Hello,

We sell prosthetic components from a catalogue to limb-fitting clinics. Many of our small adult users have lost the left hand below the elbow, and we have no powered hand in their size. Please design a left, five-digit myoelectric hand that opens and closes on signals from two skin electrodes. We expect to sell 1,200 a year.

Closed, it should be no longer than 142 mm from the fingertips to the back of the wrist, and weigh 300 g without its battery. It must open to at least 70 mm, grip with 90 N at the tips, hold 5 kg there, and carry a 250 N bag in the closed fingers. Full opening or closing may take one second. A held object must stay held with the power off. The wearer should be able to turn the hand at the wrist by at least 135 degrees each way, and it must stay put under the 5 kg.

The supply is 7.2 V, with a drive rated at 6 W and short peaks allowed. One charge must last a day of 550 grips. The hand works under a cosmetic glove, in sweat.

It fits our 45 mm forearm ring, 2 mm thick, with four radial M3 screws 90 degrees apart, 7 mm behind the ring's front edge. Electrodes and on/off switch share one five-core lead. The clinic builds the socket and has some room in its wall. Its technicians must be able to take the hand off and service it with hand tools.

We aim at a works cost of 900 euros without battery and charger. Our shop does moulding, sheet work, machining, gear cutting, grinding and printing. Regular suppliers cover castings, composites, stampings, sintered parts, heat treatment, coatings and circuit boards.

Regards,
Product management

## Design

**What 90 N asks of the knuckle**

1. The grip sizes the drive. The fingertip pad lies 62 mm ahead of the knuckle axle, so 90 N asks 90 × 0.062 = 5.6 N m there. If the same drive also closes the thumb, the thumb's 5.8 N m comes back through the linkage as 6.0 N m. The total is 11.7 N m with the hand shut. Wide open it is about 11 N m. In between, the pads push at a slant and it can reach about 13 N m, the worst case.

2. A 5 kg object needs a friction of 49 / (2 × 90) = 0.27 between glove and object. It also twists the wrist: 49 N at 41 mm from the wrist axis is 2.0 N m. A 250 N bag at the very fingertips loads the knuckle with 250 × 0.053 = 13 N m.

**One motor, two moving groups**

3. Five motors would allow separate fingers. For each digit to pinch this hard alone, it needs a motor of 45 g, and five take 225 g of the 300. I use one. Four rigid, bent fingers swing together on a 5 mm axle, and a link drives the thumb against them.

4. A fixed thumb would be simpler. Then the fingers alone must open 70 mm at an 84 mm radius, which takes a swing of 49 degrees and stretches the glove over one knuckle line. With the link, the fingers swing 35 degrees and the thumb just under 30. The finger crank is 14.5 mm, the thumb crank 16 mm and the link 39.3 mm.

**Fast enough, yet locked with the power off**

5. The motor is a bought coreless 22 × 24 mm unit of 6 W, with 25 mN m at stall. Two planetary stages of 5.2, a spur pair of 5.3 and a last pair of 7 give 1,003:1. Full travel at 50 degrees a second takes 35.2 / 50 = 0.7 s, at 8,400 motor rpm.

6. With stage efficiencies of 0.85, 0.92 and 0.92, the grip asks 13,000 / (1,003 × 0.72) = 18 mN m at the worst opening. The driver's current limit allows 20.6 mN m, or 14.8 N m at the knuckle. Each hand is trimmed at that opening: trimmed shut, to 11.7 N m, it would grip with only about 80 N there.

7. A self-locking worm would hold the grip, but it wastes over half the power. At this ratio the whole train must reach 13,000 / (1,003 × 20.6) = 63%. Instead, a roller lock sits behind the planets. Six rollers wedge at 10 degrees between a cam and a fixed ring when the fingers push back, and three dogs free them when the motor turns. The wedge holds above a friction of tan 5° = 0.0875; the chosen grease has about 0.11.

8. A slipping cone on the layshaft guards the gears. A disc spring gives 710 N, so it slips at 710 × 0.11 × (6.05 / sin 15° + 9) = 2.5 N m, or 17.5 N m at the knuckle. That is above the bag's 13 N m. The motor's peak puts 2.3 N m on the layshaft, only 8% below the slip, and the friction is an estimate. So the nut must be set on a torque gauge, and the drift with wear and grease measured before release.

9. The open gears are module 0.5 with a 25 degree pressure angle, in case-hardened 16MnCr5. The sector on the fingers spans 68 degrees instead of a full wheel, which leaves room in the palm. It is 10 mm wide: at 9 mm its teeth would see about 1,580 MPa under 13 N m, above the 1,500 they are estimated to bear for life. The clutch wheel is 3.8 mm wide for the same reason.

**A palm of two plates**

10. A die-cast palm needs a costly tool at 1,200 a year, and its bores would still be machined. Two 3 mm plates, 31 mm apart, carry both axles and the layshaft, and their bores are finished in jigs. The upper plate steps down 11 mm to the thumb axle, which shortens that axle's span from 31 to 20 mm.

11. Carbon laminate would save some 25 g on plates and digit cores. The cost aim decides for 7075-T6, which the shop can cut by laser and ream, and a supplier can anodise. The stepped plate is milled.

12. Digit cores are 3.2 mm in the fingers and 3.04 mm in the thumb, with TPU moulded over them. Melt runs through 2 mm holes and ties both sides of each cover together. Finger cores are faced, because their thickness adds up in the stack on the axle. The two sleeves that space the outer fingers at their tie rod never run on anything, so they are aluminium; in brass they would weigh 2 g more.

**A wrist that turns but does not droop**

13. The hand turns on a hollow spigot in a bronze bush. A disc spring presses the flange on an acetal washer with 765 N, set by a ring nut to 2.9 N m against the 2.0 needed. A detented wrist would hold more, but only in steps. The spring also outweighs the 250 N bag, but the bag pulls off the axis, so one side of the joint may open slightly; a test must show it. A pin in a groove stops the turn at 155 degrees each way.

14. The shell is 45 mm across. Its four M3 holes are blind, with 5.5 mm of thread, so an M3 × 6 screw through the 2 mm ring enters 4 mm and a longer one cannot reach the electronics.

**Power and leads**

15. A grip takes about 0.32 mAh and standby 4 mA, so 550 grips in 16 hours need 176 + 64 = 240 mAh. An 880 mAh pack leaves room for age and cold. At 49 mm it is too long to lie across the 42 mm wrist bore or to stand in a wrist 21 mm deep, so it clips into a holder in the socket wall.

16. A ring-shaped board surrounds the wrist axis. Four leads, for motor and limit switch, pass through the spigot with 55 mm lying loose, so a full turn twists them by 155 / 55 = 2.8 degrees a mm. Five electrode and switch cores and two battery cores leave by a grommet, and both sets end in keyed plugs. The cover has an O-ring. Below 6.6 V the hand only opens, so a flat pack does not leave it shut.

**Making**

- Far plate, digit cores, finger carrier, link: laser-cut 7075, reamed in jigs, anodised.
- Base, wrist shell, drive housing, bearing flange: turned, then milled.
- Shafts and gears: turned, the gears hobbed; the sector cut by laser, milled and hobbed, the ring gear broached. The open gears are case-hardened; journals and clutch cones are ground.
- Bushes and sleeves: turned bronze, brass, acetal and aluminium.
- Digit covers and cap: moulded TPU.
- Bought: motor, bearing, rollers, springs, switch, battery and holder, plugs, seal, dowels and screws.

**Assembly and service**

1. Build lock and planets in the open on the bearing flange, screw the motor into the housing, then screw the flange in below it.
2. Fit bushes and axles to the far plate, then the clutch, then index finger, middle finger and thumb as one group.
3. Add the drive plate with its switch, then the drive unit.
4. Add the base with its wrist, then the cap, ring finger and little finger.
5. Fit the board, plug in its leads, fit the cover, and trim the grip to 90 N on a gauge, at the opening where it is weakest.

For service, four socket screws and two plugs free the hand. The drive unit opens by its thread, with nothing bonded into the housing.

**Check against the brief**

- Length 142 mm: met, but barely: about 140 mm fully shut, and 142 two degrees before that. The lead's grommet stands 2 mm further back, inside the socket.
- Mass 300 g: missed. Wrist 34, palm and drive 170, fingers 99 and thumb 26 make 329 g. Laminate would recover some 25 g of the excess, not all of it. The brass sleeves in aluminium, if they wear well enough, would save about 9 g more: 329 − 25 − 9 = 295 g, which leaves 5 g for the release lever below. Both savings are estimates and must be weighed on sample parts. Is that worth the price of laminate to the buyer?
- Opening 70 mm: met, about 80 mm.
- Grip 90 N: not yet shown; the worst opening asks 13 N m of the 14.8 available, but the glove's stretch and the friction of axles and link must fit into the 1.8 left, and have to be measured. The same trim gives 90 × 13 / 11.7 = 100 N with the hand shut. Life is to be tested: the sector teeth work at about 1,500 MPa, which is their estimated limit for life. The glove and friction load them further, so sector and layshaft may need wider teeth.
- 5 kg at the tips: to be tested with the glove.
- 250 N bag: to be tested; 13 N m against a slip of 17.5.
- One second: to be tested; 0.7 s without starting and braking.
- Hold with the power off: to be tested. Old grease makes the lock harder to free, and the opening kick must still manage it.
- Wrist turn 135 degrees: met, 155 each way. Holding 5 kg: to be tested at the 2.9 N m setting.
- 7.2 V, 6 W: met by the motor; the pack is 7.4 V nominal.
- 550 grips: met on capacity, 240 of 880 mAh; consumption to be measured.
- Ring and M3 screws: met for the holes, four at 90 degrees, 7 mm behind the shell's front edge. The shell is drawn at the ring's nominal 45 mm, so tolerances must still give it play.
- Sweat: to be tested. The gears are open and rely on the glove.
- Hand-tool service: met for taking off the hand and for drive and board, which come apart by screws, threads and plugs; a new motor also needs its pinion bonded on and its two leads soldered. Not met for a single finger: it shares a pressed bush with its neighbour, so spares must come as ready-pressed groups.
- 900 euros: not costed. One motor, aluminium instead of laminate, and jigs instead of a casting tool serve it.

One danger and one trade-off remain. The clutch is no emergency release: with a dead drive, the fingers must be forced past 17.5 N m, and can trap someone. A lever that the other hand works through the glove must take the spring's load off both the cone and the clutch disc, since the disc alone still drags; the lever's force, room and weight have to be worked out. The thumb meets the index finger alone; the middle finger passes about 7 mm beside it.

**A hand that can still lock shut**

A way to free a trapped person is missed: the model below has no lever yet, and that holds up its release. The weight waits for a wear trial of aluminium sleeves and for the buyer's answer.

design.py (build123d, millimetres) builds the pieces and their assembly, and ends with product, the parts list, where each made piece names the folder of its shop programs. Its other words: bodies: what moves as one, the first standing still; joins: how the copies of a body hold; joints: a tree, each at 0 in the pose drawn; holds_by: the pair that keeps a setting, or hand, or load; stops: copies that meet at the end of a range; loops: pins that close a linkage; couples: gears, screws, belts and cables; followers: pushed along until they touch; cables: drawn only; order: each copy with the way it comes from, and how far; show: about six seconds of the product at work; stands: false if it is held, hung or bolted down; mounted: what a wall, door or bench holds; beside: lies by the product; planet: wheels on a carrier; part_of: the larger machine; carries: the load of its use; yearly: how many are made in a year; spec: the ratings, loads, sizes and flows of such a product; drives: what moves each axis; tools: tool points with their payload. Part 1 of 3:

FILE: design.py
import math
from functools import cache

from build123d import *

# The wrist axis is X, the fingers point to -X, the back of the hand is +Y. Heights count from the wrist axis.


def polar(radius, angle, centre=(0, 0)):
    return centre[0] + radius * math.cos(math.radians(angle)), centre[1] + radius * math.sin(math.radians(angle))


def heading(a, b):
    return math.degrees(math.atan2(b[1] - a[1], b[0] - a[0]))


# Fits
RUN = 0.04  # off a shaft that runs or slides
PRESS = 0.02  # on a shaft that is pressed in
BOND = 0.03  # play on a seat that is bonded with retaining compound
FLOAT = 0.06  # end play
SIDE_PLAY = 0.2  # on each side of a stack of plates
STACK_PLAY = 0.4  # at the far end of a long stack
EDGE = 0.2
LEAD_IN = 0.3
RELIEF = 1.1  # run-out of a thread
DRAFT = math.tan(math.radians(1.5))

PLATE = 3.04
FAR_TOP = -21.5
FAR_UNDER = FAR_TOP - PLATE
DRIVE_UNDER = 9.5
DRIVE_TOP = DRIVE_UNDER + PLATE
PLATE_HALF = 19
STEP_DROP, STEP_ANGLE, STEP_HEADING, STEP_START = 11, 45, 233, 26
STEP_RADIUS = 3.2
STEP_MIDDLE = STEP_RADIUS + PLATE / 2
STEP_SLOPE = (STEP_DROP - 2 * STEP_MIDDLE * (1 - math.cos(math.radians(STEP_ANGLE)))) / math.sin(math.radians(STEP_ANGLE))
STEP_RUN = 2 * STEP_MIDDLE * math.sin(math.radians(STEP_ANGLE)) + STEP_SLOPE * math.cos(math.radians(STEP_ANGLE))
ARM_UNDER = DRIVE_UNDER - STEP_DROP
LOBE = 5
NOTCH_AT, NOTCH_RADIUS = (-44, 0.2), 6
FAR_SCREWS = [(-7.4, 0), (-13, 10), (-13, -10)]
LUG_SCREWS = [(-2.8, 16.5), (-2.8, -16.5)]
WASHER = 0.5
AXIS_HEIGHT = -FAR_UNDER + WASHER + 2.4

# Gears: 5.2 x 5.2 x 5.3 x 7 = 1003 to 1
MODULE, BACKLASH = 0.5, 0.04
PINION_TEETH, WHEEL_TEETH, WHEEL_SHIFT = 10, 53, 0.4
LAY_TEETH, SECTOR_TEETH, SECTOR_SHIFT = 13, 91, 0.5
PINION_ADDENDUM = 0.8  # both pinions are turned down to leave a land of 0.2 on their hardened tips
FINE_MODULE, FINE_BACKLASH = 0.3, 0.03
PRESSURE_ANGLE = {MODULE: 25, FINE_MODULE: 20}
SUN_TEETH, PLANET_TEETH, PLANET_ANGLES = 15, 24, (0, 120, 240)
RING_TEETH = SUN_TEETH + 2 * PLANET_TEETH
STAGE = 1 + RING_TEETH / SUN_TEETH
ORBIT = FINE_MODULE * (SUN_TEETH + PLANET_TEETH) / 2

# Axes
DRIVE = (-14.6, 0)
LAY = polar(MODULE * (PINION_TEETH + WHEEL_TEETH) / 2, 180, DRIVE)
KNUCKLE = polar(MODULE * (LAY_TEETH + SECTOR_TEETH) / 2, 138, LAY)
THUMB = (-47.8, -21.6)
FINGER_ANGLE, FINGER_CRANK, TIE_ANGLE = 19, 14.5, 196
THUMB_CRANK, TAIL_ANGLE = 16, 15.5
TIE_IN_FINGER = polar(FINGER_CRANK, TIE_ANGLE)
TIE_IN_SECTOR = polar(FINGER_CRANK, TIE_ANGLE + FINGER_ANGLE)
TIE = polar(FINGER_CRANK, TIE_ANGLE + FINGER_ANGLE, KNUCKLE)
TAIL_IN_THUMB = polar(THUMB_CRANK, TAIL_ANGLE)
TAIL = polar(THUMB_CRANK, TAIL_ANGLE, THUMB)
LINK_LENGTH = math.dist(TIE, TAIL)
OPEN, SHUT = -33, 2.2
# Opening stop. 3 degrees past OPEN a pin in the finger carrier meets the broad part of the link, 0.6 before the link's waist would meet the hub spacer.
# At the clutch's 17.5 N m it bears 940 N, and the link 270 MPa
OPEN_STOP, OPEN_STOP_PIN, OPEN_STOP_LOBE = polar(15.5, -21 - FINGER_ANGLE), (4, 10), 3.7
WRIST_SWING = 155

# Axles and sleeves
AXLE_D, PILOT_D, PILOT_LENGTH, STUD_D, STUD_RELIEF, STUD_OUT = 5, 3.5, 1.9, 3, 2.2, 2.8
BUSH_D, SLEEVE_D, THUMB_SLEEVE_D, TIE_SLEEVE_D = 7, 9, 10, 7.5
TIE_D, TIE_END_D, LINK_PIN_D, LINK_COLLAR_D, LINK_COLLAR = 5, 4, 5, 8, 0.8
TIE_COLLAR = 0.8  # flush with the link's bush; the dome nut clamps the index core against it
CLIP_GROOVE_D, CLIP_D, CLIP = 3.2, 7, 0.6  # to DIN 6799
FINE_PITCH, THUMB_STUD, THUMB_RUN_OUT = 0.5, 5, 1
# Cores, carrier and sector are faced, so each layer of the finger stack holds 0.03: 0.2 in all between the plates, against 0.4 of play; 0.3 to the top, against 0.6.
CORE, LINK, CARRIER, WEB, HUB_SPACER, FINGER_GAP = 3.2, 3.42, 4.5, 2, 5.7, 12.2
CORE_SHEET, CARRIER_SHEET = 3.42, 4.76
INDEX_Z = -15
CARRIER_Z = INDEX_Z + CORE + HUB_SPACER
WEB_Z = CARRIER_Z + CARRIER
MIDDLE_Z = WEB_Z + WEB
RING_Z = MIDDLE_Z + CORE + FINGER_GAP
LITTLE_Z = RING_Z + CORE + FINGER_GAP
THUMB_Z = INDEX_Z
LINK_Z = THUMB_Z + PLATE + LINK_COLLAR + SIDE_PLAY
CLIP_Z = LINK_Z + LINK + SIDE_PLAY
AXLE_HEAD_Z = LITTLE_Z + CORE + STACK_PLAY + 1
AXLE_HEAD_D, AXLE_HEAD, SLOT, SLOT_DEPTH = 9.8, 1.7, 1.2, 0.8
TAP_DEPTH, SCREW_LENGTH, LINK_TAP_DEPTH = 6, 5, 4.7
WAFER_SCREW, LINK_SCREW_HEAD, COVER_SCREW_HEAD = 4, (7, 0.9), (4.5, 0.6)

# Digits. A row is one section: a point on the back, a point on the palm side, the crown's height, the palm side's upright band.
EYE, SKIN, TIP_SKIN, FLAT_SIDE, BAND = 6.3, 2.6, 1.9, 3, 1.5
SEAM = 0.3  # the step along a finger's parting line
ROOT_CLEARANCE, POCKET_D = 7.8, 8
KEY_HOLE_D = 2
MOULD_PIN_D, CORE_PIN_D, CORE_PIN_TIP_D = 3, 2.2, 2
FACET_WIDTH, FACET_DEPTH, FACET_CORNER, FACET_SHARE, FACET_ROOT = 4.8, 0.9, 1.3, 0.4, (0, 2.5)
FACET_TAIL = 7  # on the little finger, past its second knee
LONG_ROOT = [((-3.5, 8), (-3.5, -9.8), 8.2, 4), ((-19, 8), (-19, -9.8), 8.2, 4), ((-23, 8), (-23, -8.7), 8.2, BAND), ((-44, 8), (-42, -8.7), 8.2, BAND)]
FINGERS = {
    "index": [*LONG_ROOT, ((-70, -9), (-63, -18.3), 8.2, BAND), ((-81, -26), (-74, -30.3), 5.5, BAND)],
    "middle": [*LONG_ROOT, ((-69.5, -8.5), (-63, -17.5), 8.2, BAND), ((-81.5, -25), (-74.5, -29.3), 5.5, BAND)],
    "ring": [((-3.5, 7.7), (-3.5, -8), 7.6, 4), ((-18, 7.7), (-18, -9.8), 7.6, 4), ((-22, 7.7), (-22, -8), 7.6, BAND),
             ((-40, 7.7), (-38.5, -7.5), 7.6, BAND), ((-65, -8), (-59, -16.5), 7.6, BAND), ((-74.5, -20), (-67.5, -24.5), 5.5, BAND)],
    "little": [((-3.5, 7.5), (-3.5, -7.5), 7, 3), ((-17.5, 7.5), (-17.5, -9.8), 7, 3), ((-21, 7.5), (-21, -8), 7, BAND),
               ((-30.5, 7.5), (-29, -7.5), 7, BAND), ((-53.5, -6.5), (-47, -15), 7, BAND), ((-64.5, -21), (-57, -25), 5.3, BAND)],
}
PAD_DEPTH, PAD_HEADING = 3, 268
THUMB_ROWS = [((0, -16.5), (-13.5, -4), 5.3, 2.2), ((-13.2, -24.5), (-21, -12.3), 5.8, 2.2), ((-31.2, -33.8), (-34.6, -20), 5.8, 2.2),
              ((-57, -29), (-58, -18.8), 5.3, 2.2), ((-63.2, -28), (-63.2, -22.4), 3.8, 2.2)]
THUMB_FACET_DEPTH = {1: 0.6, -1: 1.1}  # by side
THUMB_LEDGE, THUMB_GATE, THUMB_FACET_SHARE, THUMB_MOULD_PIN = 1.2, (-32, -33.35), 0.46, (-59.5, -24.7)

# Sector
SECTOR_FROM, SECTOR_TO, RIM_INSIDE, RIM_WIDTH = -53, 15, 20, 10
RIM_RISE, RIM_FILLET = 2.8, 0.8  # the rim also stands above the web
SECTOR_HUB, TIE_LOBE = 7.3, 4.5

# Drive unit, from the foot up
HOUSING_FOOT, HOUSING_STEP, HOUSING_TOP = -15.3, 2.7, 21
FOOT_D, HOUSING_D, COLLAR_D, FLANGE_D, FLANGE = 23.4, 24, 23.8, 29, 1.5
FLANGE_SCREW_R, FLANGE_SCREW_ANGLES, FLANGE_NOTCH = 13.6, (30, 135, 240), 2
LEAD_ANGLE, LEAD_R, LEAD_NOTCH = 318, 13.4, 2.2
BARREL_D, FLOOR_Z, GEAR_THREAD_D, GEAR_THREAD, LOCK_RING_D = 21, -11.9, 22, 1.8, 19.4
RING_TAB, RING_TAB_WIDTH, RING_TAB_BORE, RING_TAB_PLAY = 1, 4, 19.8, 0.1
SPANNER_R, SPANNER_HOLE_D = 7.5, 2
BEARING_BORE, BEARING_D, BEARING_WIDTH, BEARING_LIP_D = 4, 8, 3, 7
SHIM, SHIM_D, CAM, DISC, DISC_D, DISC_BORE, PLANET_WIDTH, PIN_D = 0.3, 18.2, 3.04, 1.52, 15.6, 3, 2.5, 2
CAM_Z = FLOOR_Z + SHIM + FLOAT
DOG_DISC_Z = CAM_Z + CAM + FLOAT
SLOW_PLANET_Z = DOG_DISC_Z + DISC + FLOAT
SUN_DISC_Z = SLOW_PLANET_Z + PLANET_WIDTH + FLOAT
FAST_PLANET_Z = SUN_DISC_Z + DISC + FLOAT
TOP_SHIM_Z = FAST_PLANET_Z + PLANET_WIDTH + FLOAT
RING_GEAR_Z = DOG_DISC_Z + DISC
MOTOR_WEB, MOTOR_PILOT_D, MOTOR_SCREW_R, MOTOR_COUNTERSINK = 1.8, 7, 6.5, 4.7
MOTOR_WEB_Z = TOP_SHIM_Z + SHIM
MOTOR_Z = MOTOR_WEB_Z + MOTOR_WEB
MOTOR_D, MOTOR_LENGTH, MOTOR_SHAFT_D, TERMINAL = 22, 24.2, 2, (7, 1.2)
CAP_D, CAP_Z, CAP_HEIGHT, CAP_ROUND, CAP_WALL = 28.5, 16, 13.2, 5, 1.5
CAP_RIBS, CAP_RIB, CAP_RIB_WIDTH, CAP_RIB_TOP, CAP_RIM = 40, 0.4, 0.7, 7.5, 1.3
BUMP_D, BUMP_FOOT_D = 4.8, 4
CAP_GROOVE_D, CAP_GROOVE = 23.1, (18, 19.3)

# Backlock: each roller wedges at 10 degrees between its flat on the cam and the fixed ring
# Packed with a lithium-soap freewheel grease, friction 0.11; the wedge holds above 0.088. A full grip leaves 300 N mm on the cam. With friction at both contacts of each
# roller, 160 N mm free it, and 360 in old grease of friction 0.13; the motor's opening kick gives 470 here, and 430 on a low pack.
RACE_D, ROLLER_D, ROLLER_SPREAD, WEDGE, DOG_D, DOG_PLAY = 16, 3, 24, 10, 4, 0.6
ROLLER_R = (RACE_D - ROLLER_D) / 2 - 0.01
CAM_FLAT = ROLLER_R * math.cos(math.radians(WEDGE)) - ROLLER_D / 2
CAM_ANGLES = [a + 60 for a in PLANET_ANGLES]
CAM_KEY = 3
LOCK_SPRING_D, LOCK_SPRING_R = 2.5, 6.5
LOCK_SPRING_LENGTH = 2 * ROLLER_R * math.sin(math.radians(ROLLER_SPREAD)) - ROLLER_D

# Layshaft. A disc spring presses the wheel on to a greased cone with 710 N. The nut, which a thin spanner reaches under the wheel, sets it to slip at 2.5 N m;
# a full grip asks 2.0 and the motor's peak 2.3. At that peak the shank bends with 250 MPa beside its blends, the thread with 50
LAY_D, LAY_JOURNAL, LAY_BUSH_D, PINION_JOURNAL, PINION_BUSH_D, BUSH_FLANGE = 5.7, 3.5, 4.5, 2, 3, 0.4
LAY_BLEND, LAY_FILLET = 1.5, 0.4
CONE_D, CONE_TOP, CONE_LENGTH, CONE_LAND, CONE_TAPER = 12.4, -15.9, 1.35, 0.2, 2 * math.tan(math.radians(15))
WHEEL_Z, WHEEL_WIDTH, WHEEL_HUB_D, WHEEL_HUB, WHEEL_RECESS_D = -20.2, 3.8, 16, 1.6, 21
CLUTCH_D, CLUTCH_THREAD_D, CLUTCH_KEY, CLUTCH_DISC, CLUTCH_SPRING = 18.5, 8, 7, 0.61, 0.97
CLUTCH_NUT, CLUTCH_NUT_D, CLUTCH_NUT_FLATS = 1.9, 12.5, 11  # a thin nut: its fine thread carries the spring at 45 MPa
CONE_Z, WHEEL_HUB_Z = CONE_TOP - CONE_LENGTH, CONE_TOP - WHEEL_HUB
CLUTCH_DISC_Z = WHEEL_HUB_Z - CLUTCH_DISC
CLUTCH_THREAD_TOP = CLUTCH_DISC_Z - 0.3
SHAFT_FOOT, SHAFT_HEAD = FAR_TOP + BUSH_FLANGE + 0.1, DRIVE_UNDER - BUSH_FLANGE - 0.25  # 0.35 of end play; the machined faces round it stray 0.2 in all
PINION_FOOT = SHAFT_FOOT + SIDE_PLAY
LAY_TEETH_Z = (MIDDLE_Z + RIM_RISE - RIM_WIDTH - 0.2, MIDDLE_Z + RIM_RISE + 0.2)
PINION_TEETH_Z = (WHEEL_Z - 0.3, FLOOR_Z - BEARING_WIDTH)

# Opening limit switch, set by the play of its screws. The trip pin sweeps past its body and keeps it pressed up to the opening stop.
SWITCH_AT, SWITCH_ANGLE, SWITCH_PITCH, SWITCH_SIZE, PLUNGER_AT, PLUNGER_OUT = (-37.3, 11), 68, 6.5, (12.8, 6.5, 5.8), 1.95, 0.9
SWITCH_SCREWS = [polar(way * SWITCH_PITCH / 2, SWITCH_ANGLE, SWITCH_AT) for way in (1, -1)]
TRIP = polar(7.7, -12.5 - OPEN)
SWITCH_LEAD_Z, SLEEVING_D = DRIVE_UNDER - SWITCH_SIZE[2] / 2, 2.4

# Base and wrist, along the wrist axis from the front of the flange
BASE_D, BASE_FLANGE, BLOCK_TOP, BLOCK_LENGTH, BLOCK_HALF = 49, 2, -18, 15.5, 15.6
BLOCK_NOTCH, BLOCK_NOTCH_END = 8.4, -10.8
REST_X, REST_TOP, REST_WIDTH, REST_BLEND = DRIVE[0] + FOOT_D / 2, -13.5, 3, 6.5  # the drive's foot leans on this rest under the pinion's thrust
LUG, LUG_LENGTH, LUG_INSIDE, LUG_ROUND = 3, 5.6, 13.8, 2
SHELL_D, SHELL_BORE, SHELL_END, COVER = 45, 42, 22.2, 1  # fits the 45 mm ring of an adult forearm socket
SOCKET_SCREW_X, SOCKET_SCREW_ANGLES, SOCKET_SCREW_D, SOCKET_SCREW_MOUTH = 9.5, (55, 145, 235, 325), 3, 3.4
# The socket's four screws, M3 x 6 through a ring of 2, end in blind holes in four ribs of the shell: a longer one bottoms, and reaches nothing
SOCKET_THREAD, SOCKET_HOLE, SOCKET_RIB, BOARD_RIB, RIB_X, POCKET_BORE, POCKET_CORNER = 5.5, 6.5, 6, 4.4, 12.2, 41.6, 2.5
THRUST, SHELL_WALL = 0.5, 2.7
SHELL_X = BASE_FLANGE + THRUST
WALL_X = SHELL_X + SHELL_WALL

# Friction wrist. The ring nut draws the disc spring down to 765 N, at which the wrist turns at 2.9 N m; the rated 5 kg asks 2.0 N m
JOURNAL_D, JOURNAL_PLAY, WRIST_BUSH_D, WRIST_BUSH_FLANGE_D = 13, 0.08, 15, 17  # the pressed bush takes 0.03 of this play
SPIGOT_D, SPIGOT_KEY, SPIGOT_RELIEF, SPIGOT_BORE = 12, 10.4, 11.2, 7.5
SEAT_X, WRIST_SPRING_D, WRIST_SPRING = WALL_X - 1, 28, 1.15
KEY_WASHER_D, KEY_WASHER, RING_NUT_D, RING_NUT, RING_NUT_SLOT = 16, 0.61, 17, 1.9, (2, 1)
JOURNAL_END = SEAT_X - 0.1
KEY_WASHER_X = SEAT_X + WRIST_SPRING
RING_NUT_X = KEY_WASHER_X + KEY_WASHER
SPIGOT_END = RING_NUT_X + RING_NUT
STOP_R, STOP_ANGLE, STOP_PIN_D, STOP_GROOVE, STOP_DEPTH = 19.2, 75, 3, 3.4, 1.3

# Inside the wrist, in the frame of the board
INNER_ANGLE = 50
SKIRT, SKIRT_BORE, SEAL_D, SEAL, SEAL_GROOVE = 2.8, 39, 40, 1, (0.8, 1.3)  # the O-ring is squeezed 20%
SEAL_X = SHELL_END - 1.35
GROMMET_AT, GROMMET_D, GROMMET_HOLE, GROMMET_BORE = (14.3, 5.4), 12, 7, 2.4
BOARD_D, BOARD_BORE, BOARD, BOARD_SPACER = 39, 8, 1, 1
BOARD_X = RIB_X + BOARD_SPACER
BOARD_TOP = BOARD_X + BOARD
STANDOFF_R, STANDOFF_ANGLES, STANDOFF_FLATS, STANDOFF_STUD = 16.2, (-38, 142), 3.5, 4
STANDOFF_THREAD, STANDOFF_HOLE = 3.5, 4.5
HEADERS = {"J1": (2, (-13.9, -4.5), 180), "J2": (4, (0, -15.9), 180), "J3": (5, (14.2, -2.8), 180)}  # ways, place, turn
HEADER_PITCH, HEADER_DEPTH, HEADER_HEIGHT, POLE_HEIGHT = 1.2, 4.5, 1.55, 0.9
LEAD_D, CORE_D, LEAD_CLIP, LEAD_CLIP_HEIGHT = 0.8, 0.7, (6, 2.4, 1.9), 1
BOARD_CLIP_AT, PALM_CLIP_Y = (0, -11), 9.5

SOCKET_PLUG, SOCKET_PLUG_AT = (8, 4, 3.2), (58, 32)
BATTERY, BATTERY_CORNER, BATTERY_PLAY, BATTERY_CATCH = (33, 49, 13), 3, 0.2, (10, 0.6, 1.2)
HOLDER_AT, HOLDER_WALL, HOLDER_HEIGHT, HOLDER_RIM = (85, -8), 1.5, 11, 1.5
SUPPLY_PLUG, SUPPLY_PITCH, SUPPLY_SHROUD = (7.3, 7, 4.5), 2.5, 5
CONTACT_TIP_D, CONTACT_D, CONTACT_TAIL, CONTACT_PAD = 1, 1.6, (0.7, 4), (2, 0.1, 3)


# Sketches and outlines that several pieces share

def tangents(knots):
    """The arcs of an outline that runs anticlockwise round circles (x, y, radius; negative where it is hollow): start, middle and end of each."""
    normals = [heading(a, b) - math.degrees(math.acos(round((a[2] - b[2]) / math.dist(a[:2], b[:2]), 12))) for a, b in zip(knots, knots[1:] + knots[:1])]
    arcs = []
    for knot, before, after in zip(knots, normals[-1:] + normals, normals):
        sweep = (after - before) % 360 if knot[2] > 0 else -((before - after) % 360)
        arcs.append([polar(knot[2], before + sweep * part, knot) for part in (0, 0.5, 1)])
    return arcs


def contour(knots):
    arcs = tangents(knots)
    with BuildSketch() as sketch:
        with BuildLine():
            for arc, following in zip(arcs, arcs[1:] + arcs[:1]):
                ThreePointArc(*arc)
                if math.dist(arc[2], following[0]) > 1e-6:
                    Line(arc[2], following[0])
        make_face()
    return sketch.sketch


def tip_d(module, teeth, shift=0, addendum=1):
    return module * (teeth + 2 * addendum + 2 * shift)


def flank(module, teeth, shift, backlash, addendum=1, dedendum=1.25):
    """Radius and half angle of an involute tooth, from root to tip."""
    pitch, pressure = module * teeth / 2, math.radians(PRESSURE_ANGLE[module])
    base, root, tip = pitch * math.cos(pressure), pitch + module * (shift - dedendum), pitch + module * (shift + addendum)
    involute = lambda angle: math.tan(angle) - angle
    half = (module * (math.pi / 2 + 2 * shift * math.tan(pressure)) - backlash) / (2 * pitch) + involute(pressure)
    start = max(base, root)
    points = [(r, math.degrees(half - involute(math.acos(min(base / r, 1))))) for r in (start, 0.6 * start + 0.4 * tip, tip)]
    return [(root, points[0][1])] * (root < base) + points


def gear(module, teeth, shift=0, backlash=BACKLASH, **depths):
    """A spur gear with a tooth on +X."""
    side = flank(module, teeth, shift, backlash, **depths)
    rise, fall = ([polar(r, way * a) for r, a in side] for way in (-1, 1))
    with BuildLine() as tooth:
        for points in (rise, fall):
            ThreePointArc(*points[-3:])
            if len(points) > 3:
                Line(*points[:2])
        ThreePointArc(rise[-1], (side[-1][0], 0), fall[-1])
        ThreePointArc(fall[0], polar(side[0][0], 180 / teeth), polar(side[0][0], 360 / teeth - side[0][1]))
    return Face(Wire([edge.rotate(Axis.Z, 360 * k / teeth) for k in range(teeth) for edge in tooth.edges()]))


def meshed(teeth, other_teeth, other_turn, towards):
    """The turn at which a gear meshes with another, from which it lies in the direction towards."""
    return (towards + 180 - (180 - other_teeth * (towards - other_turn)) / teeth) % (360 / teeth)


def stepped(start, *steps, edge=EDGE, bore=False):
    """One side of a turned piece as (radius, z), from steps (diameter, z at its end; a cone has two diameters), with both ends chamfered."""
    points, z = [], start
    for *diameters, end in steps:
        points += [point for point in ((diameters[0] / 2, z), (diameters[-1] / 2, end)) if point not in points]
        z = end
    (r0, z0), (r1, z1), inward = points[0], points[-1], edge if bore else -edge
    return [(r0 + inward, z0), (r0, z0 + edge), *points[1:-1], (r1, z1 - edge), (r1 + inward, z1)] if edge else points


def tube(diameter, bore, length, edge=EDGE):
    return stepped(0, (diameter, length), edge=edge), stepped(0, (bore, length), edge=edge, bore=True)


def half_section(outside, inside=None, plane=Plane.XZ):
    with BuildSketch(plane) as sketch:
        with BuildLine():
            Polyline(*outside, *(inside or [(0, outside[0][1]), (0, outside[-1][1])])[::-1], close=True)
        make_face()
    return sketch.sketch


def turned(outside, inside=None):
    with BuildPart() as part:
        revolve(half_section(outside, inside), Axis.Z)
    return part.part


def drilled(holes):
    """Circles for holes (x, y, diameter)."""
    with BuildSketch() as sketch:
        for x, y, diameter in holes:
            with Locations((x, y)):
                Circle(diameter / 2)
    return sketch.sketch


def flat_piece(outline, holes, thickness, fits=(), mouth=-1):
    """A plate with plain holes, and reamed ones that have a lead-in on its underside (-1) or top (1)."""
    with BuildPart() as part:
        extrude(outline, thickness, dir=(0, 0, 1))
        if holes:
            extrude(drilled(holes), thickness, dir=(0, 0, 1), mode=Mode.SUBTRACT)
        for x, y, diameter in fits:
            with Locations(Plane(origin=(x, y, thickness * (mouth > 0)), z_dir=(0, 0, mouth))):
                CounterSinkHole(diameter / 2, diameter / 2 + LEAD_IN, thickness, 90)
    return part.part


def two_flats(diameter, across):
    with BuildSketch() as sketch:
        Circle(diameter / 2)
        Rectangle(2 * diameter, across, mode=Mode.INTERSECT)
    return sketch.sketch


# Base and wrist

BASE_BLANK = (stepped(-BLOCK_LENGTH, (BASE_D, BASE_FLANGE), (JOURNAL_D - JOURNAL_PLAY, JOURNAL_END), (SPIGOT_RELIEF, JOURNAL_END + RELIEF), (SPIGOT_D, SPIGOT_END), edge=LEAD_IN),
              stepped(-BLOCK_LENGTH, (SPIGOT_BORE, SPIGOT_END), edge=LEAD_IN, bore=True))
SPIGOT_KEY_X = JOURNAL_END + 0.4


def make_base():
    with BuildPart() as part:
        revolve(half_section(*BASE_BLANK, Plane(origin=(0, 0, 0), x_dir=(0, 1, 0), z_dir=(0, 0, -1))), Axis.X)
        with BuildSketch(Plane.YZ):  # all but the block for the far plate and the two lugs for the drive plate
            Circle(BASE_D)
            with Locations((0, (FAR_TOP + BLOCK_TOP) / 2)):
                Rectangle(2 * BLOCK_HALF, BLOCK_TOP - FAR_TOP, mode=Mode.SUBTRACT)
            with Locations([(way * (LUG_INSIDE + PLATE_HALF) / 2, DRIVE_TOP + LUG / 2) for way in (1, -1)]):
                Rectangle(PLATE_HALF - LUG_INSIDE, LUG, mode=Mode.SUBTRACT)
        extrude(amount=-BLOCK_LENGTH, mode=Mode.SUBTRACT)
        with Locations((-LUG_LENGTH, 0, 0)):
            Box(BLOCK_LENGTH, BASE_D, BASE_D, align=(Align.MAX, Align.CENTER, Align.MIN), mode=Mode.SUBTRACT)
        fillet(part.edges().filter_by(Axis.Z).filter_by_position(Axis.Z, 0, BASE_D).group_by(Axis.X)[0], LUG_ROUND)
        with BuildSketch(Plane.YZ):  # the rest for the drive's foot
            with Locations((0, FAR_TOP)):
                Rectangle(REST_WIDTH + 2 * REST_BLEND, REST_TOP - FAR_TOP, align=(Align.CENTER, Align.MIN))
            with Locations([(way * (REST_WIDTH / 2 + REST_BLEND), BLOCK_TOP + REST_BLEND) for way in (1, -1)]):
                Circle(REST_BLEND, mode=Mode.SUBTRACT)
        extrude(amount=REST_X)
        with Locations([(SPIGOT_KEY_X, 0, way * (SPIGOT_KEY + 2) / 2) for way in (1, -1)]):  # flats for the key washer
            Box(SPIGOT_END, SPIGOT_D, 2, align=(Align.MIN, Align.CENTER, Align.CENTER), mode=Mode.SUBTRACT)
        with Locations((BLOCK_NOTCH_END, 0, 0)):  # room for the drive pinion
            Box(BLOCK_LENGTH, BLOCK_NOTCH, BASE_D, align=(Align.MAX, Align.CENTER, Align.MAX), mode=Mode.SUBTRACT)
        with Locations([(x, y, BLOCK_TOP) for x, y in FAR_SCREWS]):
            Hole(3 / 2, BLOCK_TOP - FAR_TOP)
        with Locations([(x, y, DRIVE_TOP + LUG) for x, y in LUG_SCREWS]):
            Hole(2.7 / 2, LUG)
        with Locations(Plane.YZ.offset(BASE_FLANGE)), Locations(polar(STOP_R, STOP_ANGLE)):
            Hole((STOP_PIN_D - PRESS) / 2, BASE_FLANGE)
    return part.part


SHELL = (stepped(SHELL_X, (SHELL_D, SHELL_END)),
         stepped(SHELL_X, (WRIST_BUSH_D, SEAT_X), (WRIST_SPRING_D + 0.3, RIB_X), (SHELL_BORE, SHELL_END), edge=LEAD_IN, bore=True))
SHELL_RIBS = sorted([*((a, SOCKET_RIB) for a in SOCKET_SCREW_ANGLES), *((INNER_ANGLE + a, BOARD_RIB) for a in STANDOFF_ANGLES)])  # angle, width
STOP_SWEEP = WRIST_SWING - math.degrees((STOP_GROOVE - STOP_PIN_D) / 2 / STOP_R)
STANDOFFS = [polar(STANDOFF_R, a) for a in STANDOFF_ANGLES]


def make_wrist_shell():
    with BuildPart() as part:
        revolve(half_section(*SHELL), Axis.Z)
        with BuildSketch(Plane.XY.offset(SHELL_X)):  # the stop pin's groove
            with BuildLine(mode=Mode.PRIVATE) as path:
                CenterArc((0, 0), STOP_R, STOP_ANGLE - STOP_SWEEP, 2 * STOP_SWEEP)
            SlotArc(path.line.edge(), STOP_GROOVE)
        extrude(amount=STOP_DEPTH, dir=(0, 0, 1), mode=Mode.SUBTRACT)
        with BuildSketch(Plane.XY.offset(WALL_X)) as pockets:  # between the ribs
            Circle(POCKET_BORE / 2)
            for angle, width in SHELL_RIBS:
                with Locations(polar(SHELL_D / 2, angle)):
                    Rectangle(SHELL_D - WRIST_SPRING_D + 4, width, rotation=angle, mode=Mode.SUBTRACT)
            fillet([corner for corner in pockets.vertices() if math.hypot(corner.X, corner.Y) > WRIST_SPRING_D / 2], POCKET_CORNER)
        extrude(amount=RIB_X - WALL_X, mode=Mode.SUBTRACT)
        with Locations([(*polar(STANDOFF_R, INNER_ANGLE + a), RIB_X) for a in STANDOFF_ANGLES]):
            Hole(2 / 2, STANDOFF_THREAD)
            Hole(1.6 / 2, STANDOFF_HOLE)
        with Locations([Rot(0, 0, a) * Pos(SHELL_D / 2 + EDGE, 0, SOCKET_SCREW_X) * Rot(0, 90, 0) for a in SOCKET_SCREW_ANGLES]):
            CounterSinkHole(SOCKET_SCREW_D / 2, SOCKET_SCREW_MOUTH / 2 + EDGE, SOCKET_THREAD + EDGE, 90)
            Hole(2.5 / 2, SOCKET_HOLE + EDGE)
    return part.part


SKIRT_X, SKIRT_D = SHELL_END - SKIRT, SHELL_BORE - 0.1
COVER_SECTION = ([(SKIRT_D / 2 - 0.5, SKIRT_X), *stepped(SKIRT_X + 0.5, (SKIRT_D, SEAL_X - SEAL_GROOVE[1] / 2), (SHELL_BORE - 2 * SEAL_GROOVE[0], SEAL_X + SEAL_GROOVE[1] / 2), (SKIRT_D, SHELL_END),
                                                           (SHELL_D - 0.4, SHELL_END + COVER - EDGE), edge=0), (SHELL_D / 2 - 0.4, SHELL_END + COVER)],
                 [(SKIRT_BORE / 2 + EDGE, SKIRT_X), (SKIRT_BORE / 2, SKIRT_X + EDGE), (SKIRT_BORE / 2, SHELL_END), (GROMMET_HOLE / 2, SHELL_END)])
COVER_HOLES = [(*GROMMET_AT, GROMMET_HOLE), *((x, y, 2.2) for x, y in STANDOFFS)]


def make_wrist_cover():
    with BuildPart() as part:
        revolve(half_section(COVER_SECTION[0], [*COVER_SECTION[1][:-1], (0, SHELL_END), (0, SHELL_END + COVER)]), Axis.Z)
        extrude(Pos(0, 0, SHELL_END) * drilled(COVER_HOLES), COVER, dir=(0, 0, 1), mode=Mode.SUBTRACT)
    return part.part


WRIST_BUSH = (stepped(BASE_FLANGE + 0.1, (WRIST_BUSH_FLANGE_D, SHELL_X), (WRIST_BUSH_D + 2 * PRESS, JOURNAL_END), edge=0.1),
              stepped(BASE_FLANGE + 0.1, (JOURNAL_D, JOURNAL_END), bore=True))


def make_wrist_bush():
    return turned(*WRIST_BUSH)


LEAD_BUSH = stepped(-0.5, (SPIGOT_BORE + 2, 0), (SPIGOT_BORE + 0.06, SPIGOT_END + 0.2), edge=0.1), stepped(-0.5, (SPIGOT_BORE - 1.5, SPIGOT_END + 0.2), edge=0.4, bore=True)


def make_lead_bush():
    """Lines the spigot, where the leads twist."""
    return turned(*LEAD_BUSH)


def make_friction_washer():
    return flat_piece(drilled([(0, 0, SHELL_D - 1)]), [(0, 0, WRIST_BUSH_FLANGE_D + 0.4), (*polar(STOP_R, STOP_ANGLE), STOP_GROOVE)], THRUST)


def keyed_washer(diameter, shaft, across, thickness):
    """Turns with the flats of its shaft, so that the spring's drag never reaches the nut."""
    with BuildPart() as part:
        with BuildSketch():
            Circle(diameter / 2)
            add(two_flats(shaft + 0.2, across + 0.2), mode=Mode.SUBTRACT)
        extrude(amount=thickness)
    return part.part


def make_key_washer():
    return keyed_washer(KEY_WASHER_D, SPIGOT_D, SPIGOT_KEY, KEY_WASHER)


def ring_nut_outline():
    with BuildSketch() as sketch:
        Circle(RING_NUT_D / 2)
        with PolarLocations(RING_NUT_D / 2, 4):
            Rectangle(2 * RING_NUT_SLOT[1], RING_NUT_SLOT[0], mode=Mode.SUBTRACT)
    return sketch.sketch


def make_ring_nut():
    return flat_piece(ring_nut_outline(), [(0, 0, SPIGOT_D)], RING_NUT)


def make_control_board():
    return flat_piece(drilled([(0, 0, BOARD_D)]), [(0, 0, BOARD_BORE), *((x, y, 2.2) for x, y in STANDOFFS)], BOARD)


# Plates

FAR_KNOTS = [(-8.2, -13.6, 1), (-24.2, 0, 20), (-8.2, 12.3, 1), (-22.5, 18.3, -5), (*LAY, 14.7), (-34.6, 18.4, -4), (*KNUCKLE, LOBE - 0.2),
             (-67, -3, -21.5), (*THUMB, LOBE), (-28.5, -24.6, -10)]
FAR_FITS = [(*LAY, LAY_BUSH_D), (*DRIVE, PINION_BUSH_D)]
FAR_PILOTS = [(*KNUCKLE, PILOT_D), (*THUMB, PILOT_D)]  # the lead-in is on the axle, whose shoulder needs the whole rim
FAR_HOLES = [(x, y, 3.2) for x, y in FAR_SCREWS]


def make_far_plate():
    return flat_piece(contour(FAR_KNOTS), FAR_PILOTS + FAR_HOLES, PLATE, FAR_FITS, 1)


DRIVE_KNOTS = [(-0.7, 0.5 - PLATE_HALF, 0.5), (-0.7, PLATE_HALF - 0.5, 0.5), (-27, 68.3, -50), (*KNUCKLE, LOBE), (*NOTCH_AT, -NOTCH_RADIUS), (*THUMB, LOBE), (-16, -PLATE_HALF - 8, -8)]
DRIVE_FITS = {1: [(*DRIVE, HOUSING_D)], -1: [(*KNUCKLE, AXLE_D), (*LAY, LAY_BUSH_D)]}  # by the side of their lead-in
DRIVE_HOLES = [*((x, y, 2.7) for x, y in LUG_SCREWS), *((x, y, 1.8) for x, y in SWITCH_SCREWS)]
FLANGE_SCREWS = [polar(FLANGE_SCREW_R, a, DRIVE) for a in FLANGE_SCREW_ANGLES]


def lead_notch(centre=(0, 0)):
    with BuildSketch() as sketch:
        with Locations(polar(LEAD_R - 1, LEAD_ANGLE, centre)):
            SlotCenterToCenter(2, LEAD_NOTCH, rotation=LEAD_ANGLE)
    return sketch.sketch


def make_drive_plate():
    """Flat round the drive, with a step that takes its arm down to the thumb axle. A full grip prises the arms apart with 190 MPa in the notch, the motor's peak with 215; 7075 bears 250 for life."""
    side = Plane(origin=(0, 0, PLATE / 2), x_dir=(*polar(1, STEP_HEADING), 0), z_dir=(*polar(1, STEP_HEADING - 90), 0))
    corner = STEP_MIDDLE * math.tan(math.radians(STEP_ANGLE / 2))
    with BuildPart() as part:
        with BuildSketch(side):
            with BuildLine():
                FilletPolyline((-30, 0), (STEP_START + corner, 0), (STEP_START + STEP_RUN - corner, -STEP_DROP), (60, -STEP_DROP), radius=STEP_MIDDLE)
                offset(amount=PLATE / 2, side=Side.BOTH)
            make_face()
        extrude(amount=60, both=True)
        extrude(contour(DRIVE_KNOTS), 2 * STEP_DROP, both=True, mode=Mode.INTERSECT)
        extrude(drilled(DRIVE_HOLES + [(x, y, 1.6) for x, y in FLANGE_SCREWS]), PLATE, dir=(0, 0, 1), mode=Mode.SUBTRACT)
        for mouth, fits in DRIVE_FITS.items():
            for x, y, diameter in fits:
                with Locations(Plane(origin=(x, y, PLATE * (mouth > 0)), z_dir=(0, 0, mouth))):
                    CounterSinkHole(diameter / 2, diameter / 2 + LEAD_IN, PLATE, 90)
        extrude(lead_notch(DRIVE), PLATE, dir=(0, 0, 1), mode=Mode.SUBTRACT)
        extrude(drilled([(*THUMB, PILOT_D)]), STEP_DROP, dir=(0, 0, -1), mode=Mode.SUBTRACT)
    return part.part


def flanged_bush(bore, diameter):
    """The shaft enters by the flange."""
    end = PLATE - 0.2
    return (stepped(-BUSH_FLANGE, (diameter + 1.6, 0), (diameter + PRESS, end), edge=0.1),
            stepped(-BUSH_FLANGE, (bore, end), edge=LEAD_IN, bore=True)[:2] + stepped(0, (bore, end), edge=0.1, bore=True)[2:])


LAY_BUSH, PINION_BUSH = flanged_bush(LAY_JOURNAL, LAY_BUSH_D), flanged_bush(PINION_JOURNAL, PINION_BUSH_D)


def make_layshaft_bush():
    return turned(*LAY_BUSH)


def make_pinion_bush():
    return turned(*PINION_BUSH)


# Axles, pins and sleeves

# An axle stands on its shoulder in the far plate: an M3 stud, a relief, and a pilot with its lead-in.
AXLE_FOOT = [(STUD_D, FAR_UNDER + 0.04), (STUD_RELIEF, FAR_TOP - PILOT_LENGTH), (STUD_D, PILOT_D - RUN, FAR_TOP - PILOT_LENGTH + LEAD_IN), (PILOT_D - RUN, FAR_TOP)]
KNUCKLE_AXLE = stepped(FAR_UNDER - STUD_OUT, *AXLE_FOOT, (AXLE_D - RUN, AXLE_HEAD_Z), edge=0.35)  # in one length through both plates and all four fingers
THUMB_AXLE = stepped(FAR_UNDER - STUD_OUT, *AXLE_FOOT, (AXLE_D - RUN, ARM_UNDER), (PILOT_D - RUN, ARM_UNDER + PILOT_LENGTH - LEAD_IN), (PILOT_D - RUN, STUD_D, ARM_UNDER + PILOT_LENGTH),
                     (STUD_RELIEF, ARM_UNDER + PLATE - 0.04), (STUD_D, ARM_UNDER + PLATE + STUD_OUT), edge=0.35)
AXLE_SCREW = stepped(-SCREW_LENGTH, (STUD_D, -RELIEF), (STUD_RELIEF, 0), (AXLE_HEAD_D, AXLE_HEAD), edge=0.35)
TIE_TOP = LITTLE_Z + CORE - 0.5
LINK_BUSH_Z = INDEX_Z + CORE + TIE_COLLAR
TIE_ROD = stepped(INDEX_Z - 2.4, (STUD_D, INDEX_Z - 0.1), (STUD_RELIEF, INDEX_Z + 0.7), (STUD_D, TIE_END_D - RUN, INDEX_Z + 1.2), (TIE_END_D - RUN, INDEX_Z + CORE),
                  (BUSH_D - RUN, LINK_BUSH_Z), (TIE_D - RUN, LITTLE_Z - 0.7), (TIE_D - RUN, TIE_END_D - RUN, LITTLE_Z - 0.2), (TIE_END_D - RUN, TIE_TOP), edge=0.35)
LINK_PIN_Z = THUMB_Z + 0.3
LINK_PIN = stepped(LINK_PIN_Z, (LINK_PIN_D + PRESS, THUMB_Z + PLATE), (LINK_COLLAR_D, THUMB_Z + PLATE + LINK_COLLAR), (LINK_PIN_D - RUN, CLIP_Z), (CLIP_GROOVE_D, CLIP_Z + CLIP + 0.1),
                   (4, CLIP_Z + 2.3), (LINK_PIN_D - RUN, CLIP_Z + 3.3), edge=LEAD_IN)


def tapped_pin(outline, diameter, core, end, depth=TAP_DEPTH):
    """A turned pin with a tapped hole in its top (1) or its foot (-1)."""
    with BuildPart() as part:
        revolve(half_section(outline), Axis.Z)
        with Locations(Plane(origin=(0, 0, outline[-(end > 0)][1]), z_dir=(0, 0, end))):
            Hole(diameter / 2, depth)
            Hole(core / 2, depth + 2)
    return part.part


def make_knuckle_axle():
    return tapped_pin(KNUCKLE_AXLE, STUD_D, 2.5, 1)


def make_thumb_axle():
    return turned(THUMB_AXLE)


def make_axle_screw():
    with BuildPart() as part:
        revolve(half_section(AXLE_SCREW), Axis.Z)
        with Locations((0, 0, AXLE_HEAD)):
            Box(2 * AXLE_HEAD_D, SLOT, 2 * SLOT_DEPTH, mode=Mode.SUBTRACT)
    return part.part


def make_tie_rod():
    return tapped_pin(TIE_ROD, 2.5, 2.05, 1)


def make_link_pin():
    """A screw from below draws its collar on to the thumb's core."""
    return tapped_pin(LINK_PIN, STUD_D, 2.5, -1, LINK_TAP_DEPTH)


FOOT_HEIGHT = INDEX_Z - FAR_TOP - SIDE_PLAY
KNUCKLE_BUSH = (stepped(-FOOT_HEIGHT, (SLEEVE_D, 0), (BUSH_D + PRESS, MIDDLE_Z + CORE - INDEX_Z), edge=LEAD_IN),
                stepped(-FOOT_HEIGHT, (AXLE_D, MIDDLE_Z + CORE - INDEX_Z), edge=LEAD_IN, bore=True))
HUB = tube(2 * EYE, BUSH_D + 0.1, HUB_SPACER, LEAD_IN)
KNUCKLE_SPACER = tube(2 * LOBE, AXLE_D + 0.1, DRIVE_UNDER - MIDDLE_Z - CORE - SIDE_PLAY, 0.4)
OUTER_COLLAR = tube(SLEEVE_D, AXLE_D + 0.1, RING_Z - STACK_PLAY - DRIVE_TOP, LEAD_IN)
OUTER_BUSH = (stepped(0, (BUSH_D + PRESS, CORE), (SLEEVE_D, CORE + FINGER_GAP), (BUSH_D + PRESS, 2 * CORE + FINGER_GAP), edge=LEAD_IN),
              stepped(0, (AXLE_D, 2 * CORE + FINGER_GAP), bore=True))
THUMB_BUSH_TOP = ARM_UNDER - 1 - SIDE_PLAY - THUMB_Z
THUMB_BUSH = (stepped(-THUMB_STUD, (BUSH_D, 0), (BUSH_D + PRESS, PLATE), (THUMB_SLEEVE_D, THUMB_BUSH_TOP), edge=LEAD_IN),
              stepped(-THUMB_STUD, (AXLE_D, THUMB_BUSH_TOP), edge=LEAD_IN, bore=True))
THUMB_NUT = stepped(-FOOT_HEIGHT, (SLEEVE_D, 0), edge=0.1), stepped(-FOOT_HEIGHT, (BUSH_D, -THUMB_RUN_OUT), (BUSH_D + 0.2, 0), edge=0)
TIE_SLEEVE = stepped(0, (TIE_SLEEVE_D, FINGER_GAP), edge=0.1), stepped(0, (TIE_SLEEVE_D - 1.2, FINGER_GAP - 2), (TIE_D + 0.1, FINGER_GAP), edge=0.1, bore=True)
LINK_BUSH = tube(BUSH_D - RUN, TIE_D, CARRIER_Z - LINK_BUSH_Z)


def make_knuckle_bush():
    return turned(*KNUCKLE_BUSH)


def make_hub_spacer():
    return turned(*HUB)


def make_knuckle_spacer():
    return turned(*KNUCKLE_SPACER)


def make_outer_collar():
    return turned(*OUTER_COLLAR)


def make_outer_bush():
    return turned(*OUTER_BUSH)


def make_thumb_bush():
    return turned(*THUMB_BUSH)


def make_thumb_nut():
    """The sleeve under the thumb: it clamps the core against the shoulder of its bush with 1500 N, which bears a tilt of 5 N m."""
    with BuildPart() as part:
        revolve(half_section(*THUMB_NUT), Axis.Z)
        with Locations((0, 0, -FOOT_HEIGHT)):
            Box(2 * SLEEVE_D, SLOT, 2 * SLOT_DEPTH, mode=Mode.SUBTRACT)
    return part.part


def make_tie_sleeve():
    return turned(*TIE_SLEEVE)


def make_link_bush():
    return turned(*LINK_BUSH)


# Digits: a flat core with a cover moulded over it. Z = 0 is the core's middle plane in a cover, its underside in a core.

def between(a, b, share=0.5):
    return a[0] + (b[0] - a[0]) * share, a[1] + (b[1] - a[1]) * share


def inset(row, side, radius):
    """A circle of that radius whose rim lies one skin inside the back (0) or the palm side (1) of a row; hollow for a negative radius."""
    return *polar(SKIN + radius, heading(row[side], row[1 - side]), row[side]), radius


def tip_knot(row):
    return *between(*row[:2]), math.dist(*row[:2]) / 2 - TIP_SKIN


def finger_fits(name):
    return [(0, 0, BUSH_D), (*TIE_IN_FINGER, TIE_END_D if name in ("index", "little") else TIE_D)]


def finger_mouth(name):
    """The side from which a core's bush is pressed in."""
    return 1 if name == "ring" else -1


def finger_knots(name):
    knee, second, tip = FINGERS[name][3:]
    return [(0, 0, EYE), inset(knee, 0, 4), inset(second, 0, 3), tip_knot(tip), inset(second, 1, -4), inset(knee, 1, -4), (-22.5, -9.8, -4),
            (*TIE_IN_FINGER, POCKET_D / 2 + 0.4)]


def key_holes(first, second):
    """Two holes between two rows, well out from the root where a core bends most; the melt runs through them and ties the cover's two sides."""
    return [(*between(between(*first[:2]), between(*second[:2]), share), KEY_HOLE_D) for share in (0.35, 0.7)]


def finger_core(name):
    return flat_piece(contour(finger_knots(name)), key_holes(*FINGERS[name][3:5]), CORE, finger_fits(name), finger_mouth(name))


def make_index_core():
    return finger_core("index")


def make_middle_core():
    return finger_core("middle")


def make_ring_core():
    return finger_core("ring")


def make_little_core():
    return finger_core("little")


THUMB_FITS = [(0, 0, BUSH_D), (*TAIL_IN_THUMB, LINK_PIN_D)]
THUMB_KNOTS = [(*TAIL_IN_THUMB, 4.5), (0, 0, 5.3), inset(THUMB_ROWS[1], 1, -6), inset(THUMB_ROWS[2], 1, -4), (-57.5, -22, 1), (-61.8, -25.2, 1.3),
               inset(THUMB_ROWS[2], 0, 3), inset(THUMB_ROWS[1], 0, 4)]


def make_thumb_core():
    return flat_piece(contour(THUMB_KNOTS), key_holes(*THUMB_ROWS[2:4]), PLATE, THUMB_FITS, 1)


def quarter(half, band, height, ledge):
    """Curves from a digit's widest line to the middle of its face, each by its control points: band, ledge and arch, or the seam and a flat side with a round edge."""
    edge = half - DRAFT * band
    curves = [[(half, 0), (edge, band)]]
    if height is None:
        corner, edge = FLAT_SIDE - band, edge - SEAM
        return [[(half, 0), (half - SEAM, 0)], [(half - SEAM, 0), (edge, band)],
                [(edge, band), (edge - DRAFT * corner, FLAT_SIDE), (edge - corner, FLAT_SIDE)], [(edge - corner, FLAT_SIDE), (0, FLAT_SIDE)]]
    if ledge:
        curves.append([(edge, band), (edge - DRAFT * ledge, band + 0.6 * ledge), (edge - ledge, band + 0.7 * ledge)])
    edge, band = curves[-1][-1]
    rise = 0.55 * (height - band)
    return curves + [[(edge, band), (edge - (0.5 if ledge else DRAFT) * rise * min(edge / 4, 1), band + rise), (0.55 * edge, height), (0, height)]]


def digit_section(row, up, ledge, sides=(1, -1)):
    """A digit's section at a row, crowned on the side up; with a ledge, on both. One side gives the half that the tip is revolved from."""
    back, palm, crown, band = row
    half, across = math.dist(back, palm) / 2, Vector(*palm) - Vector(*back)
    plane = Plane(origin=between(back, palm), x_dir=across, z_dir=across.cross(Vector(0, 0, 1)))
    with BuildSketch(plane) as sketch:
        with BuildLine():
            for side in sides:
                for way in (up, -up):
                    crowned = way == up or ledge
                    for points in quarter(half, band if ledge or (side > 0 and crowned) else BAND, crown if crowned else None, ledge):
                        points = [(side * s, way * z) for s, z in points]
                        Bezier(*points) if len(points) > 2 else Line(*points)
            if len(sides) == 1:
                Line((0, up * crown), (0, -up * (crown if ledge else FLAT_SIDE)))
        make_face()
    return sketch.sketch.face()


def digit_skin(rows, up, ledge=0):
    back, palm = rows[-1][:2]
    onward = Vector(*between(back, palm)) - Vector(*between(*rows[-2][:2]))
    way = math.copysign(1, (Vector(*palm) - Vector(*back)).cross(onward).Z)
    with BuildPart() as part:
        loft([digit_section(row, up, ledge) for row in rows], ruled=True)
        revolve(digit_section(rows[-1], up, ledge, (1,)), Axis((*between(back, palm), 0), (0, 0, way)), 180)
    return part.part


def facet(points, z):
    """The narrow flat along a crown, with a square end."""
    with BuildSketch(Plane.XY.offset(z)) as sketch:
        for a, b in zip(points, points[1:]):
            with Locations(between(a, b)):
                if b == points[-1]:
                    RectangleRounded(math.dist(a, b), FACET_WIDTH, FACET_CORNER, rotation=heading(a, b))
                else:
                    SlotCenterToCenter(math.dist(a, b), FACET_WIDTH, rotation=heading(a, b))
    return sketch.sketch

def mould_pins(name):
    """Where fixed pins in the mould bear the core against the melt, which fills the crown first: 1 MPa between its sides bends it by under 0.1 of the 1.4 skin.
    Each leaves a small hole in the flat side"""
    knee, second, tip = (between(*row[:2]) for row in FINGERS[name][3:])
    return [between(knee, second, 0.52), between(second, tip, 0.8)]


def finger_cover(name, up):
    rows = FINGERS[name]
    crown, tip = rows[0][2], between(*rows[-1][:2])
    knee, second = (between(*row[:2], FACET_SHARE) for row in rows[3:5])
    with BuildPart() as part:
        add(digit_skin(rows, up))
        extrude(facet([FACET_ROOT, knee, between(knee, second, 1.02 if name == "little" else 0.96)], up * (crown - FACET_DEPTH)), 2, dir=(0, 0, up), mode=Mode.SUBTRACT)
        if name == "little":
            fall = math.degrees(math.atan2(crown - rows[-1][2], math.dist(second, tip)))
            with BuildSketch(Pos(*second, crown - FACET_DEPTH) * Rot(0, 0, heading(second, between(*rows[-1][:2], FACET_SHARE))) * Rot(0, fall, 0)):
                RectangleRounded(2 * FACET_TAIL, FACET_WIDTH, FACET_CORNER)
            extrude(amount=2, dir=(0, 0, 1), mode=Mode.SUBTRACT)
        for way in (1, -1):
            with BuildSketch(Plane.XY):  # clear of the knuckle, and the pad at the tip
                Circle(ROOT_CLEARANCE)
                with Locations(polar(PAD_DEPTH + 3, PAD_HEADING, tip)):
                    Rectangle(6, 12, rotation=PAD_HEADING)
            extrude(amount=crown + 1, dir=(0, 0, way), taper=-2, mode=Mode.SUBTRACT)
            with Locations(Plane(origin=(*TIE_IN_FINGER, way * CORE / 2), z_dir=(0, 0, way))):
                Cone(POCKET_D / 2, POCKET_D / 2 + DRAFT * crown, crown, align=(Align.CENTER, Align.CENTER, Align.MIN), mode=Mode.SUBTRACT)
        extrude(drilled([(*TIE_IN_FINGER, TIE_D + 1)]), CORE, both=True, mode=Mode.SUBTRACT)
        with Locations([Plane(origin=(x, y, -up * CORE / 2), z_dir=(0, 0, -up)) for x, y in mould_pins(name)]):
            Cone(CORE_PIN_TIP_D / 2, CORE_PIN_D / 2, FLAT_SIDE - CORE / 2, align=(Align.CENTER, Align.CENTER, Align.MIN), mode=Mode.SUBTRACT)
        if name in ("index", "middle"):  # the core lies bare where the link and the sector bear on it
            bare = contour([(0, 0, ROOT_CLEARANCE - 3), (*TIE_IN_FINGER, 5.6), (-10, -16, 5.6), (0, -16, 5)])
            extrude(Pos(0, 0, -up * CORE / 2) * bare, FLAT_SIDE, dir=(0, 0, -up), mode=Mode.SUBTRACT)
        add(Pos(0, 0, -CORE / 2) * finger_core(name), mode=Mode.SUBTRACT)
    return part.part


def make_index_cover():
    return finger_cover("index", -1)


def make_middle_cover():
    return finger_cover("middle", 1)


def make_ring_cover():
    return finger_cover("ring", 1)


def make_little_cover():
    return finger_cover("little", 1)


def make_thumb_cover():
    with BuildPart() as part:
        add(digit_skin(THUMB_ROWS, 1, THUMB_LEDGE))
        line = [between(*row[:2], THUMB_FACET_SHARE) for row in THUMB_ROWS[:3]]
        for way, depth in THUMB_FACET_DEPTH.items():
            extrude(facet(line, way * (THUMB_ROWS[1][2] - depth)), 2, dir=(0, 0, way), mode=Mode.SUBTRACT)
        with Locations(THUMB_MOULD_PIN):  # a pin in the mould bears the core's tip
            Cone(MOULD_PIN_D / 2, MOULD_PIN_D / 4, 6, align=(Align.CENTER, Align.CENTER, Align.MAX), mode=Mode.SUBTRACT)
        with Locations(THUMB_GATE):  # a flat on the knee, where the gate is cut off
            Box(10, 2, 10, align=(Align.CENTER, Align.MAX, Align.CENTER), mode=Mode.SUBTRACT)
        add(Pos(0, 0, -PLATE / 2) * make_thumb_core(), mode=Mode.SUBTRACT)
    return part.part


LINK_KNOTS = [(0, 0, 5), (15.5, -31.5, -30), (LINK_LENGTH, 0, 4.6), (17.5, 4, 1.2), (10.5, 10.2, -7)]
LINK_FITS = [(0, 0, BUSH_D), (LINK_LENGTH, 0, LINK_PIN_D)]


def make_link():
    return flat_piece(contour(LINK_KNOTS), [], LINK, LINK_FITS)


CARRIER_KNOTS = [(0, 0, EYE), (*TIE_IN_FINGER, TIE_LOBE), (*polar(16, 272 - FINGER_ANGLE), -7), (*OPEN_STOP, OPEN_STOP_LOBE), (*polar(11, 2), -4)]
CARRIER_FITS = [*finger_fits("middle"), (*OPEN_STOP, OPEN_STOP_PIN[0] - PRESS)]


def make_finger_carrier():
    return flat_piece(contour(CARRIER_KNOTS), [], CARRIER, CARRIER_FITS)


SECTOR_TIP = tip_d(MODULE, SECTOR_TEETH, -SECTOR_SHIFT) / 2
SECTOR_KNOTS = [(0, 0, SECTOR_HUB), (*TIE_IN_SECTOR, TIE_LOBE), (0.5, -16, -7), (*polar(SECTOR_TIP - 0.5, SECTOR_FROM), 0.5), (0, 0, SECTOR_TIP),
                (*polar(SECTOR_TIP - 0.5, SECTOR_TO), 0.5), (17.3, 6.3, 0.6), (12.3, 8.4, -4.6)]
SECTOR_FITS = [(0, 0, BUSH_D), (*TIE_IN_SECTOR, TIE_D)]
TRIP_HOLE = (*TRIP, PIN_D - PRESS)


def make_sector():
    with BuildPart() as part:
        extrude(Pos(0, 0, RIM_RISE) * contour(SECTOR_KNOTS), RIM_WIDTH, dir=(0, 0, -1))
        with BuildSketch(Plane.XZ):  # inside the rim, on both sides of the web
            with Locations((0, 0), (0, -WEB - RIM_WIDTH)):
                RectangleRounded(2 * RIM_INSIDE, RIM_WIDTH, RIM_FILLET, align=(Align.CENTER, Align.MIN))
            split(bisect_by=Plane.YZ)
        revolve(axis=Axis.Z, mode=Mode.SUBTRACT)
        extrude(Pos(0, 0, RIM_RISE) * gear(MODULE, SECTOR_TEETH, -SECTOR_SHIFT, addendum=1.1), RIM_WIDTH, dir=(0, 0, -1), mode=Mode.INTERSECT)
        extrude(drilled([TRIP_HOLE]), WEB, dir=(0, 0, -1), mode=Mode.SUBTRACT)
        for x, y, diameter in SECTOR_FITS:
            with Locations(Plane(origin=(x, y, -WEB), z_dir=(0, 0, -1))):
                CounterSinkHole(diameter / 2, diameter / 2 + LEAD_IN, WEB, 90)
    return part.part


# Layshaft and slip clutch

def cone_d(z):
    return CONE_D + CONE_TAPER * (z - CONE_TOP + CONE_LAND)


# The teeth run out into the shank at 45 degrees. At a full grip their flanks see 1380 MPa at the pitch point and 1500 at the most, which case-hardened steel bears for life.
LAY_TIP_D = tip_d(MODULE, LAY_TEETH, SECTOR_SHIFT, PINION_ADDENDUM)
LAY_RUN_OUT = LAY_TEETH_Z[0] - (LAY_TIP_D - LAY_D) / 2, LAY_TEETH_Z[1] + (LAY_TIP_D - LAY_D) / 2
LAYSHAFT = stepped(FAR_UNDER + 0.3, (LAY_JOURNAL - RUN, SHAFT_FOOT), (CLUTCH_THREAD_D, CONE_Z), (cone_d(CONE_Z), CONE_D, CONE_TOP - CONE_LAND), (CONE_D, CONE_TOP), (LAY_D, LAY_RUN_OUT[0]),
                   (LAY_D, LAY_TIP_D, LAY_TEETH_Z[0]), (LAY_TIP_D, LAY_TEETH_Z[1]), (LAY_TIP_D, LAY_D, LAY_RUN_OUT[1]), (LAY_D, SHAFT_HEAD), (LAY_JOURNAL - RUN, DRIVE_TOP - 0.4), edge=LEAD_IN)
LAY_CORNERS = {LAY_BLEND: [(LAY_D / 2, z) for z in (CONE_TOP, *LAY_RUN_OUT)],
               LAY_FILLET: [(CLUTCH_THREAD_D / 2, CONE_Z), *(((LAY_JOURNAL - RUN) / 2, z) for z in (SHAFT_FOOT, SHAFT_HEAD))]}
